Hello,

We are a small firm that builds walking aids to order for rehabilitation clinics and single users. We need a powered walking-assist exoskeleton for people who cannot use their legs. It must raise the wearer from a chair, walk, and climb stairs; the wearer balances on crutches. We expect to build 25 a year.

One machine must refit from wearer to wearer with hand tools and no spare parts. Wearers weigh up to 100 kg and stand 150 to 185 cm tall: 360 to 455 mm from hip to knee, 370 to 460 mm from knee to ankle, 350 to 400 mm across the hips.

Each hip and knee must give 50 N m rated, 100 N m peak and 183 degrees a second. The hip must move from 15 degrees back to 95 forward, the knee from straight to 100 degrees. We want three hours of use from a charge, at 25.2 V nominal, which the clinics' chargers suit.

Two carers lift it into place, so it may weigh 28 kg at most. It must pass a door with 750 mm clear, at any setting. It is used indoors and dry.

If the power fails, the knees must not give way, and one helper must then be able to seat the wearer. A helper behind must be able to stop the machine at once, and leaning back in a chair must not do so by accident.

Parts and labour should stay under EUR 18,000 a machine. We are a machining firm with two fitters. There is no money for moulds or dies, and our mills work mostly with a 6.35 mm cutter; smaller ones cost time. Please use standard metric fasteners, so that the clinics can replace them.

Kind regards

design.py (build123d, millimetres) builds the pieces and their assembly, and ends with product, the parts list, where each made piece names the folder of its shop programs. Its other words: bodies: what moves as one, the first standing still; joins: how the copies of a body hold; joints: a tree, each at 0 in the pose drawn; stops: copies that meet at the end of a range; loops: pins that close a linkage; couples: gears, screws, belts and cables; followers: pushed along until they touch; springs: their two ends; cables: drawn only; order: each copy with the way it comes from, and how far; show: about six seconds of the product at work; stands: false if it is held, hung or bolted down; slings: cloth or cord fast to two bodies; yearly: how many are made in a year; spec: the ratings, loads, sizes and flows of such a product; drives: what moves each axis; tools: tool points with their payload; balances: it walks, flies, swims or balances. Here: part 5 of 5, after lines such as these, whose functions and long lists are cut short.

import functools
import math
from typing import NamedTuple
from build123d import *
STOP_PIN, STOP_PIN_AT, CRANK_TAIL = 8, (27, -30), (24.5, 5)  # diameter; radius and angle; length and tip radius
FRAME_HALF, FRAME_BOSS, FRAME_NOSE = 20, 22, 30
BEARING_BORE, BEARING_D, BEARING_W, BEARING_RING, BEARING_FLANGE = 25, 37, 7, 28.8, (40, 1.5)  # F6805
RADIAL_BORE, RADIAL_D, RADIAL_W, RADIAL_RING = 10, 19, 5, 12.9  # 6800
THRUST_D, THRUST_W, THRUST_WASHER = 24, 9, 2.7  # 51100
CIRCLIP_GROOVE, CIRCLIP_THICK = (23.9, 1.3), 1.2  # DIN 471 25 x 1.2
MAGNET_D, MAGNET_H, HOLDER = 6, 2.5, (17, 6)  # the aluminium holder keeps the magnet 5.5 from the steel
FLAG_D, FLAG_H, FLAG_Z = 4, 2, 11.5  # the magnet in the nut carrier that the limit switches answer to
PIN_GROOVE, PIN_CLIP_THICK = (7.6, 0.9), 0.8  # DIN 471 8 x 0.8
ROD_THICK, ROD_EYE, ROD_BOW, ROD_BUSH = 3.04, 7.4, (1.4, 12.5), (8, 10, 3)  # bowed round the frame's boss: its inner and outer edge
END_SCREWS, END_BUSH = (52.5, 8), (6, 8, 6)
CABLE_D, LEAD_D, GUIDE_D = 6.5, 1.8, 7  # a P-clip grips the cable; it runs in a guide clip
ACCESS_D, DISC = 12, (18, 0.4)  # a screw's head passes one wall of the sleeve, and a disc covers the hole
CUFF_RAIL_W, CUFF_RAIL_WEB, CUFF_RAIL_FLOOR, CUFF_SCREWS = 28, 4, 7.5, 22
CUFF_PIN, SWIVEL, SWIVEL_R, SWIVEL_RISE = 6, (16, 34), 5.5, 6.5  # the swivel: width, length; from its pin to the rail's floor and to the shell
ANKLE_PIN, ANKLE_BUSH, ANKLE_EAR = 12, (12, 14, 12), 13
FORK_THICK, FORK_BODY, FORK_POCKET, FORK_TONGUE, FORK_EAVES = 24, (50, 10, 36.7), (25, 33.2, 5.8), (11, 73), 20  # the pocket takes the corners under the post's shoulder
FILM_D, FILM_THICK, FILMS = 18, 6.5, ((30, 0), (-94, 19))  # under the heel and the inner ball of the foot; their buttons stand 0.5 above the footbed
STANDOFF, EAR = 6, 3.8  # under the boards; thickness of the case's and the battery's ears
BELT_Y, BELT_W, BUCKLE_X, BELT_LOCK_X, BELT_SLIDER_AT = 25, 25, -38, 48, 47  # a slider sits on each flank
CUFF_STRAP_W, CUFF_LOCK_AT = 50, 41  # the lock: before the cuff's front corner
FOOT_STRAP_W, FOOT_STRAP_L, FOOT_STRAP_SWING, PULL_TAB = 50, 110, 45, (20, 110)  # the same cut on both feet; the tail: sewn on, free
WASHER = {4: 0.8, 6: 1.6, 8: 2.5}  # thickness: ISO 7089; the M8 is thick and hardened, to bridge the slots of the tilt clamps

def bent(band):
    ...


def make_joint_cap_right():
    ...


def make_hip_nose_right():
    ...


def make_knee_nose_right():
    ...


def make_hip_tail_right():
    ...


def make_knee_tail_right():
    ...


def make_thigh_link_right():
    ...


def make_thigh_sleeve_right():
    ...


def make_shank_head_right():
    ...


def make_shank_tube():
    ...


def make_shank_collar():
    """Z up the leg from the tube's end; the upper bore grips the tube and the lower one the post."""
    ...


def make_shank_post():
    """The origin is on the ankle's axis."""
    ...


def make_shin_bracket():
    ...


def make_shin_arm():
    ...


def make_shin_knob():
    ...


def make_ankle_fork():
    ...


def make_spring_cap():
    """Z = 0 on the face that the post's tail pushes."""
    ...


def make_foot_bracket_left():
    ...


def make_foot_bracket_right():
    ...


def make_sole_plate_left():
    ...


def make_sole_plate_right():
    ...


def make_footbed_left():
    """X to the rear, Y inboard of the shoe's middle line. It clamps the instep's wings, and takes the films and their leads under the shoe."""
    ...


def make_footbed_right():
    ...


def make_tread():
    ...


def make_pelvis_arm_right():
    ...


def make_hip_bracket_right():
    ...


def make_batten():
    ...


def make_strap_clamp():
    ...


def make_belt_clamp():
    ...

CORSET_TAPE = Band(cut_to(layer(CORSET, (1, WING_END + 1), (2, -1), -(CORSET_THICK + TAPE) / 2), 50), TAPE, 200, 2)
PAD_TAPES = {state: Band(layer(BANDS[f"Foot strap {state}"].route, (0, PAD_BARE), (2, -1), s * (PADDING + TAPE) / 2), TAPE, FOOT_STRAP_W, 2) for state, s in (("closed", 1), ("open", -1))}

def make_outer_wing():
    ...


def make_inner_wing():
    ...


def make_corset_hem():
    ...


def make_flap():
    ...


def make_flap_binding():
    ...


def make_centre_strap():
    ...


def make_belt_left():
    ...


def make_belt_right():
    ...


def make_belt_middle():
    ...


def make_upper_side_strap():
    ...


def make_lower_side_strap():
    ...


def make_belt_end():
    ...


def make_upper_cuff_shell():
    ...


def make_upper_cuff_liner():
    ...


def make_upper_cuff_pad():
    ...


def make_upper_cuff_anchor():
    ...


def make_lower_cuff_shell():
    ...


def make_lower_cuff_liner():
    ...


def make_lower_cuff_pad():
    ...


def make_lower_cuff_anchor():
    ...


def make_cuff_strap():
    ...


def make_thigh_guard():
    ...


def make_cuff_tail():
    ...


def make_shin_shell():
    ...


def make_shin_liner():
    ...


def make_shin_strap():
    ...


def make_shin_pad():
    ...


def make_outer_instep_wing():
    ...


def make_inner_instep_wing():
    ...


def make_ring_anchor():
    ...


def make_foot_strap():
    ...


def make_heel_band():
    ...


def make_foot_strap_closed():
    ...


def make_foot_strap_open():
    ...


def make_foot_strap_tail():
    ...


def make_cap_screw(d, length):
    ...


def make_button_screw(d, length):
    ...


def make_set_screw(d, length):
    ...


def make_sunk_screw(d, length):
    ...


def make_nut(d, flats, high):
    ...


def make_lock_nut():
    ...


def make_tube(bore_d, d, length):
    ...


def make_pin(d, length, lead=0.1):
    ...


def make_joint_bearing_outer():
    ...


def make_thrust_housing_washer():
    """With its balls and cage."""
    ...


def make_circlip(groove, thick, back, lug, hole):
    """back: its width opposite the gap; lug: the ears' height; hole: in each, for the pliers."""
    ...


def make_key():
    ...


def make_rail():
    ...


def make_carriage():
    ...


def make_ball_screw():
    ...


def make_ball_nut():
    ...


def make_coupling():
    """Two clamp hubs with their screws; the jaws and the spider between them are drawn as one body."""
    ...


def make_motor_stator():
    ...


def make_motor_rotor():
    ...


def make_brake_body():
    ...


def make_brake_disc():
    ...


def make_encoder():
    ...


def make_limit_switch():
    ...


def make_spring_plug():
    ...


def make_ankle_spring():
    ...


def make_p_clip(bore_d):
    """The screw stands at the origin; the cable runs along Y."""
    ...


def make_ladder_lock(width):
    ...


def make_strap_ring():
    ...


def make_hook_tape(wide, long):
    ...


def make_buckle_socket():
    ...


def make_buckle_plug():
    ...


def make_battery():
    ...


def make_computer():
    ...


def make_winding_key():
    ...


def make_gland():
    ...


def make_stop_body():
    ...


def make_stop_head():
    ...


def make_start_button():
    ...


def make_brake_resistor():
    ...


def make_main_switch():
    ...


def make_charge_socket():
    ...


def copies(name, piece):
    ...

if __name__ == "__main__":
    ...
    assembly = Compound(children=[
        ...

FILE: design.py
        *copies("Shank tube", make_shank_tube()),  # Shank tube
        *copies("Shin bracket", make_shin_bracket()),  # Shin bracket
        *copies("Shin arm", make_shin_arm()),  # Shin arm
        *copies("Shin shell", make_shin_shell()),  # Shin shell
        *copies("Shin liner", make_shin_liner()),  # Shin liner
        *copies("Shin pad", make_shin_pad()),  # Shin pad
        *copies("Shin strap", make_shin_strap()),  # Shin strap
        *copies("Shin knob", make_shin_knob()),  # Shin knob
        *copies("Shank collar", make_shank_collar()),  # Shank collar
        *copies("Shank post", make_shank_post()),  # Shank post
        *copies("Ankle fork", make_ankle_fork()),  # Ankle fork
        *copies("Spring cap", make_spring_cap()),  # Spring cap
        *copies("Ankle spring", make_ankle_spring()),  # Ankle spring
        *copies("Sole plate left", make_sole_plate_left()),  # Sole plate left
        *copies("Tread", make_tread()),  # Tread
        *copies("Foot bracket left", make_foot_bracket_left()),  # Foot bracket left
        *copies("Outer instep wing", make_outer_instep_wing()),  # Outer instep wing
        *copies("Inner instep wing", make_inner_instep_wing()),  # Inner instep wing
        *copies("Footbed left", make_footbed_left()),  # Footbed left
        *copies("Footbed right", make_footbed_right()),  # Footbed right
        *copies("Ring anchor", make_ring_anchor()),  # Ring anchor
        *copies("Foot strap", make_foot_strap()),  # Foot strap
        *copies("Heel band", make_heel_band()),  # Heel band
        *copies("Foot strap closed", make_foot_strap_closed()),  # Foot strap closed
        *copies("Upper cuff shell", make_upper_cuff_shell()),  # Upper cuff shell
        *copies("Upper cuff liner", make_upper_cuff_liner()),  # Upper cuff liner
        *copies("Upper cuff pad", make_upper_cuff_pad()),  # Upper cuff pad
        *copies("Cuff strap", make_cuff_strap()),  # Cuff strap
        *copies("Upper cuff anchor", make_upper_cuff_anchor()),  # Upper cuff anchor
        *copies("Thigh guard", make_thigh_guard()),  # Thigh guard
        *copies("Lower cuff shell", make_lower_cuff_shell()),  # Lower cuff shell
        *copies("Lower cuff liner", make_lower_cuff_liner()),  # Lower cuff liner
        *copies("Lower cuff pad", make_lower_cuff_pad()),  # Lower cuff pad
        *copies("Lower cuff anchor", make_lower_cuff_anchor()),  # Lower cuff anchor
        *copies("Cuff tail", make_cuff_tail()),  # Cuff tail
        *copies("Strap clamp", make_strap_clamp()),  # Strap clamp
        *copies("Belt clamp", make_belt_clamp()),  # Belt clamp
        *copies("Pelvis arm right", make_pelvis_arm_right()),  # Pelvis arm right
        *copies("Hip bracket right", make_hip_bracket_right()),  # Hip bracket right
        *copies("Hip tail right", make_hip_tail_right()),  # Hip tail right
        *copies("Hip nose right", make_hip_nose_right()),  # Hip nose right
        *copies("Joint cap right", make_joint_cap_right()),  # Joint cap right
        *copies("Thigh link right", make_thigh_link_right()),  # Thigh link right
        *copies("Knee tail right", make_knee_tail_right()),  # Knee tail right
        *copies("Knee nose right", make_knee_nose_right()),  # Knee nose right
        *copies("Thigh sleeve right", make_thigh_sleeve_right()),  # Thigh sleeve right
        *copies("Shank head right", make_shank_head_right()),  # Shank head right
        *copies("Sole plate right", make_sole_plate_right()),  # Sole plate right
        *copies("Foot bracket right", make_foot_bracket_right()),  # Foot bracket right
        *copies("Foot strap open", make_foot_strap_open()),  # Foot strap open
        *copies("Foot strap tail", make_foot_strap_tail()),  # Foot strap tail
        *copies("Inner wing", make_inner_wing()),  # Inner wing
        *copies("Outer wing", make_outer_wing()),  # Outer wing
        *copies("Corset hem", make_corset_hem()),  # Corset hem
        *copies("Flap", make_flap()),  # Flap
        *copies("Centre strap", make_centre_strap()),  # Centre strap
        *copies("Flap binding", make_flap_binding()),  # Flap binding
        *copies("Upper side strap", make_upper_side_strap()),  # Upper side strap
        *copies("Lower side strap", make_lower_side_strap()),  # Lower side strap
        *copies("Belt end", make_belt_end()),  # Belt end
        *copies("Batten", make_batten()),  # Batten
        *copies("Belt middle", make_belt_middle()),  # Belt middle
        *copies("Belt left", make_belt_left()),  # Belt left
        *copies("Belt right", make_belt_right()),  # Belt right
        *copies("Battery", make_battery()),  # Battery
        *copies("Washer M4", make_tube(4.3, 9, WASHER[4])),  # Washer M4
        *copies("Spacer M3x6", make_tube(3.2, 6, STANDOFF)),  # Spacer M3x6
        *copies("Computer", make_computer()),  # Computer
        *copies("Cable gland", make_gland()),  # Cable gland
        *copies("Gland nut", make_nut(12, 18, 6)),  # Gland nut
        *copies("Stop button", make_stop_body()),  # Stop button
        *copies("Stop button head", make_stop_head()),  # Stop button head
        *copies("Stop button nut", make_nut(16, 19, 4)),  # Stop button nut
        *copies("Main switch", make_main_switch()),  # Main switch
        *copies("Charge socket", make_charge_socket()),  # Charge socket
        *copies("Socket nut", make_nut(16, 19, 3)),  # Socket nut
        *copies("Rail", make_rail()),  # Rail
        *copies("Carriage", make_carriage()),  # Carriage
        *copies("Limit magnet", make_pin(FLAG_D, FLAG_H)),  # Limit magnet
        *copies("Key magnet", make_pin(FLAG_D, FLAG_H)),  # Key magnet
        *copies("Winding key", make_winding_key()),  # Winding key
        *copies("Ball screw", make_ball_screw()),  # Ball screw
        *copies("Ball nut", make_ball_nut()),  # Ball nut
        *copies("End bush", make_tube(*END_BUSH)),  # End bush
        *copies("Screw bearing outer", make_tube(RADIAL_RING, RADIAL_D, RADIAL_W)),  # Screw bearing outer
        *copies("Screw bearing inner", make_tube(RADIAL_BORE, RADIAL_RING, RADIAL_W)),  # Screw bearing inner
        *copies("Thrust housing washer", make_thrust_housing_washer()),  # Thrust housing washer
        *copies("Thrust shaft washer", make_tube(RADIAL_BORE, THRUST_D, THRUST_WASHER)),  # Thrust shaft washer
        *copies("Lock nut", make_lock_nut()),  # Lock nut
        *copies("Coupling", make_coupling()),  # Coupling
        *copies("Motor stator", make_motor_stator()),  # Motor stator
        *copies("Motor rotor", make_motor_rotor()),  # Motor rotor
        *copies("Stop pin", make_pin(STOP_PIN, 2 * FRAME_HALF)),  # Stop pin
        *copies("Cuff pin", make_pin(CUFF_PIN, CUFF_RAIL_W)),  # Cuff pin
        *copies("Encoder magnet", make_pin(MAGNET_D, MAGNET_H)),  # Encoder magnet
        *copies("Joint bearing outer", make_joint_bearing_outer()),  # Joint bearing outer
        *copies("Joint bearing inner", make_tube(BEARING_BORE, BEARING_RING, BEARING_W)),  # Joint bearing inner
        *copies("Key", make_key()),  # Key
        *copies("Circlip", make_circlip(CIRCLIP_GROOVE[0], CIRCLIP_THICK, 3, 4.4, 2)),  # Circlip
        *copies("Rod circlip", make_circlip(PIN_GROOVE[0], PIN_CLIP_THICK, 1.5, 3.2, 1.2)),  # Rod circlip
        *copies("Rod bush", make_tube(*ROD_BUSH)),  # Rod bush
        *copies("Limit switch", make_limit_switch()),  # Limit switch
        *copies("Dowel 5x12", make_pin(5, 12)),  # Dowel 5x12
        *copies("P-clip", make_p_clip(CABLE_D)),  # P-clip
        *copies("Joint encoder", make_encoder()),  # Joint encoder
        *copies("Strap ring", make_strap_ring()),  # Strap ring
        *copies("Brake resistor", make_brake_resistor()),  # Brake resistor
        *copies("Start button", make_start_button()),  # Start button
        *copies("Start button nut", make_nut(12, 14, 2.5)),  # Start button nut
        *copies("Hook tape 25x50", make_hook_tape(25, 50)),  # Hook tape 25x50
        *copies("Hook tape 50x200", bent(CORSET_TAPE)),  # Hook tape 50x200
        *copies("Hook tape 25x110", make_hook_tape(BELT_W, PULL_TAB[1])),  # Hook tape 25x110
        *copies("Pad hook tape closed", bent(PAD_TAPES["closed"])),  # Pad hook tape closed
        *copies("Pad hook tape open", bent(PAD_TAPES["open"])),  # Pad hook tape open
        *copies("Guide clip", make_p_clip(GUIDE_D)),  # Guide clip
        *copies("Washer M6", make_tube(6.4, 12, WASHER[6])),  # Washer M6
        *copies("Washer M8", make_tube(8.4, 16, WASHER[8])),  # Washer M8
        *copies("Brake body", make_brake_body()),  # Brake body
        *copies("Brake disc", make_brake_disc()),  # Brake disc
        *copies("Cover disc", make_pin(*DISC)),  # Cover disc
        *copies("Ankle bush", make_tube(ANKLE_BUSH[0] + 0.03, *ANKLE_BUSH[1:])),  # Ankle bush
        *copies("Dowel 12x24", make_pin(ANKLE_PIN, FORK_THICK)),  # Dowel 12x24
        *copies("Spring plug", make_spring_plug()),  # Spring plug
        *copies("Force film", make_pin(FILM_D, FILM_THICK)),  # Force film
        *copies("Ladder lock 50", make_ladder_lock(CUFF_STRAP_W)),  # Ladder lock 50
        *copies("Ladder lock 25", make_ladder_lock(BELT_W)),  # Ladder lock 25
        *copies("Buckle socket", make_buckle_socket()),  # Buckle socket
        *copies("Buckle plug", make_buckle_plug()),  # Buckle plug
        *copies("Button screw M3x5", make_button_screw(3, 5)),  # Button screw M3x5
        *copies("Button screw M3x6", make_button_screw(3, 6)),  # Button screw M3x6
        *copies("Button screw M3x8", make_button_screw(3, 8)),  # Button screw M3x8
        *copies("Button screw M3x12", make_button_screw(3, 12)),  # Button screw M3x12
        *copies("Button screw M4x8", make_button_screw(4, 8)),  # Button screw M4x8
        *copies("Button screw M4x10", make_button_screw(4, 10)),  # Button screw M4x10
        *copies("Button screw M4x12", make_button_screw(4, 12)),  # Button screw M4x12
        *copies("Button screw M4x16", make_button_screw(4, 16)),  # Button screw M4x16
        *copies("Button screw M5x12", make_button_screw(5, 12)),  # Button screw M5x12
        *copies("Button screw M5x14", make_button_screw(5, 14)),  # Button screw M5x14
        *copies("Button screw M6x12", make_button_screw(6, 12)),  # Button screw M6x12
        *copies("Button screw M6x16", make_button_screw(6, 16)),  # Button screw M6x16
        *copies("Button screw M6x20", make_button_screw(6, 20)),  # Button screw M6x20
        *copies("Button screw M6x30", make_button_screw(6, 30)),  # Button screw M6x30
        *copies("Button screw M8x35", make_button_screw(8, 35)),  # Button screw M8x35
        *copies("Cap screw M2x4", make_cap_screw(2, 4)),  # Cap screw M2x4
        *copies("Cap screw M3x10", make_cap_screw(3, 10)),  # Cap screw M3x10
        *copies("Cap screw M3x12", make_cap_screw(3, 12)),  # Cap screw M3x12
        *copies("Cap screw M3x20", make_cap_screw(3, 20)),  # Cap screw M3x20
        *copies("Cap screw M4x60", make_cap_screw(4, 60)),  # Cap screw M4x60
        *copies("Cap screw M5x16", make_cap_screw(5, 16)),  # Cap screw M5x16
        *copies("Cap screw M5x20", make_cap_screw(5, 20)),  # Cap screw M5x20
        *copies("Cap screw M5x45", make_cap_screw(5, 45)),  # Cap screw M5x45
        *copies("Cap screw M6x12", make_cap_screw(6, 12)),  # Cap screw M6x12
        *copies("Cap screw M8x35", make_cap_screw(8, 35)),  # Cap screw M8x35
        *copies("Set screw M4x8", make_set_screw(4, 8)),  # Set screw M4x8
        *copies("Set screw M4x10", make_set_screw(4, 10)),  # Set screw M4x10
        *copies("Sunk screw M3x8", make_sunk_screw(3, 8)),  # Sunk screw M3x8
        *copies("Sunk screw M4x10", make_sunk_screw(4, 10)),  # Sunk screw M4x10
        *copies("Sunk screw M5x10", make_sunk_screw(5, 10)),  # Sunk screw M5x10
        *copies("Sunk screw M5x12", make_sunk_screw(5, 12)),  # Sunk screw M5x12
        *copies("Sunk screw M5x16", make_sunk_screw(5, 16)),  # Sunk screw M5x16
    ])
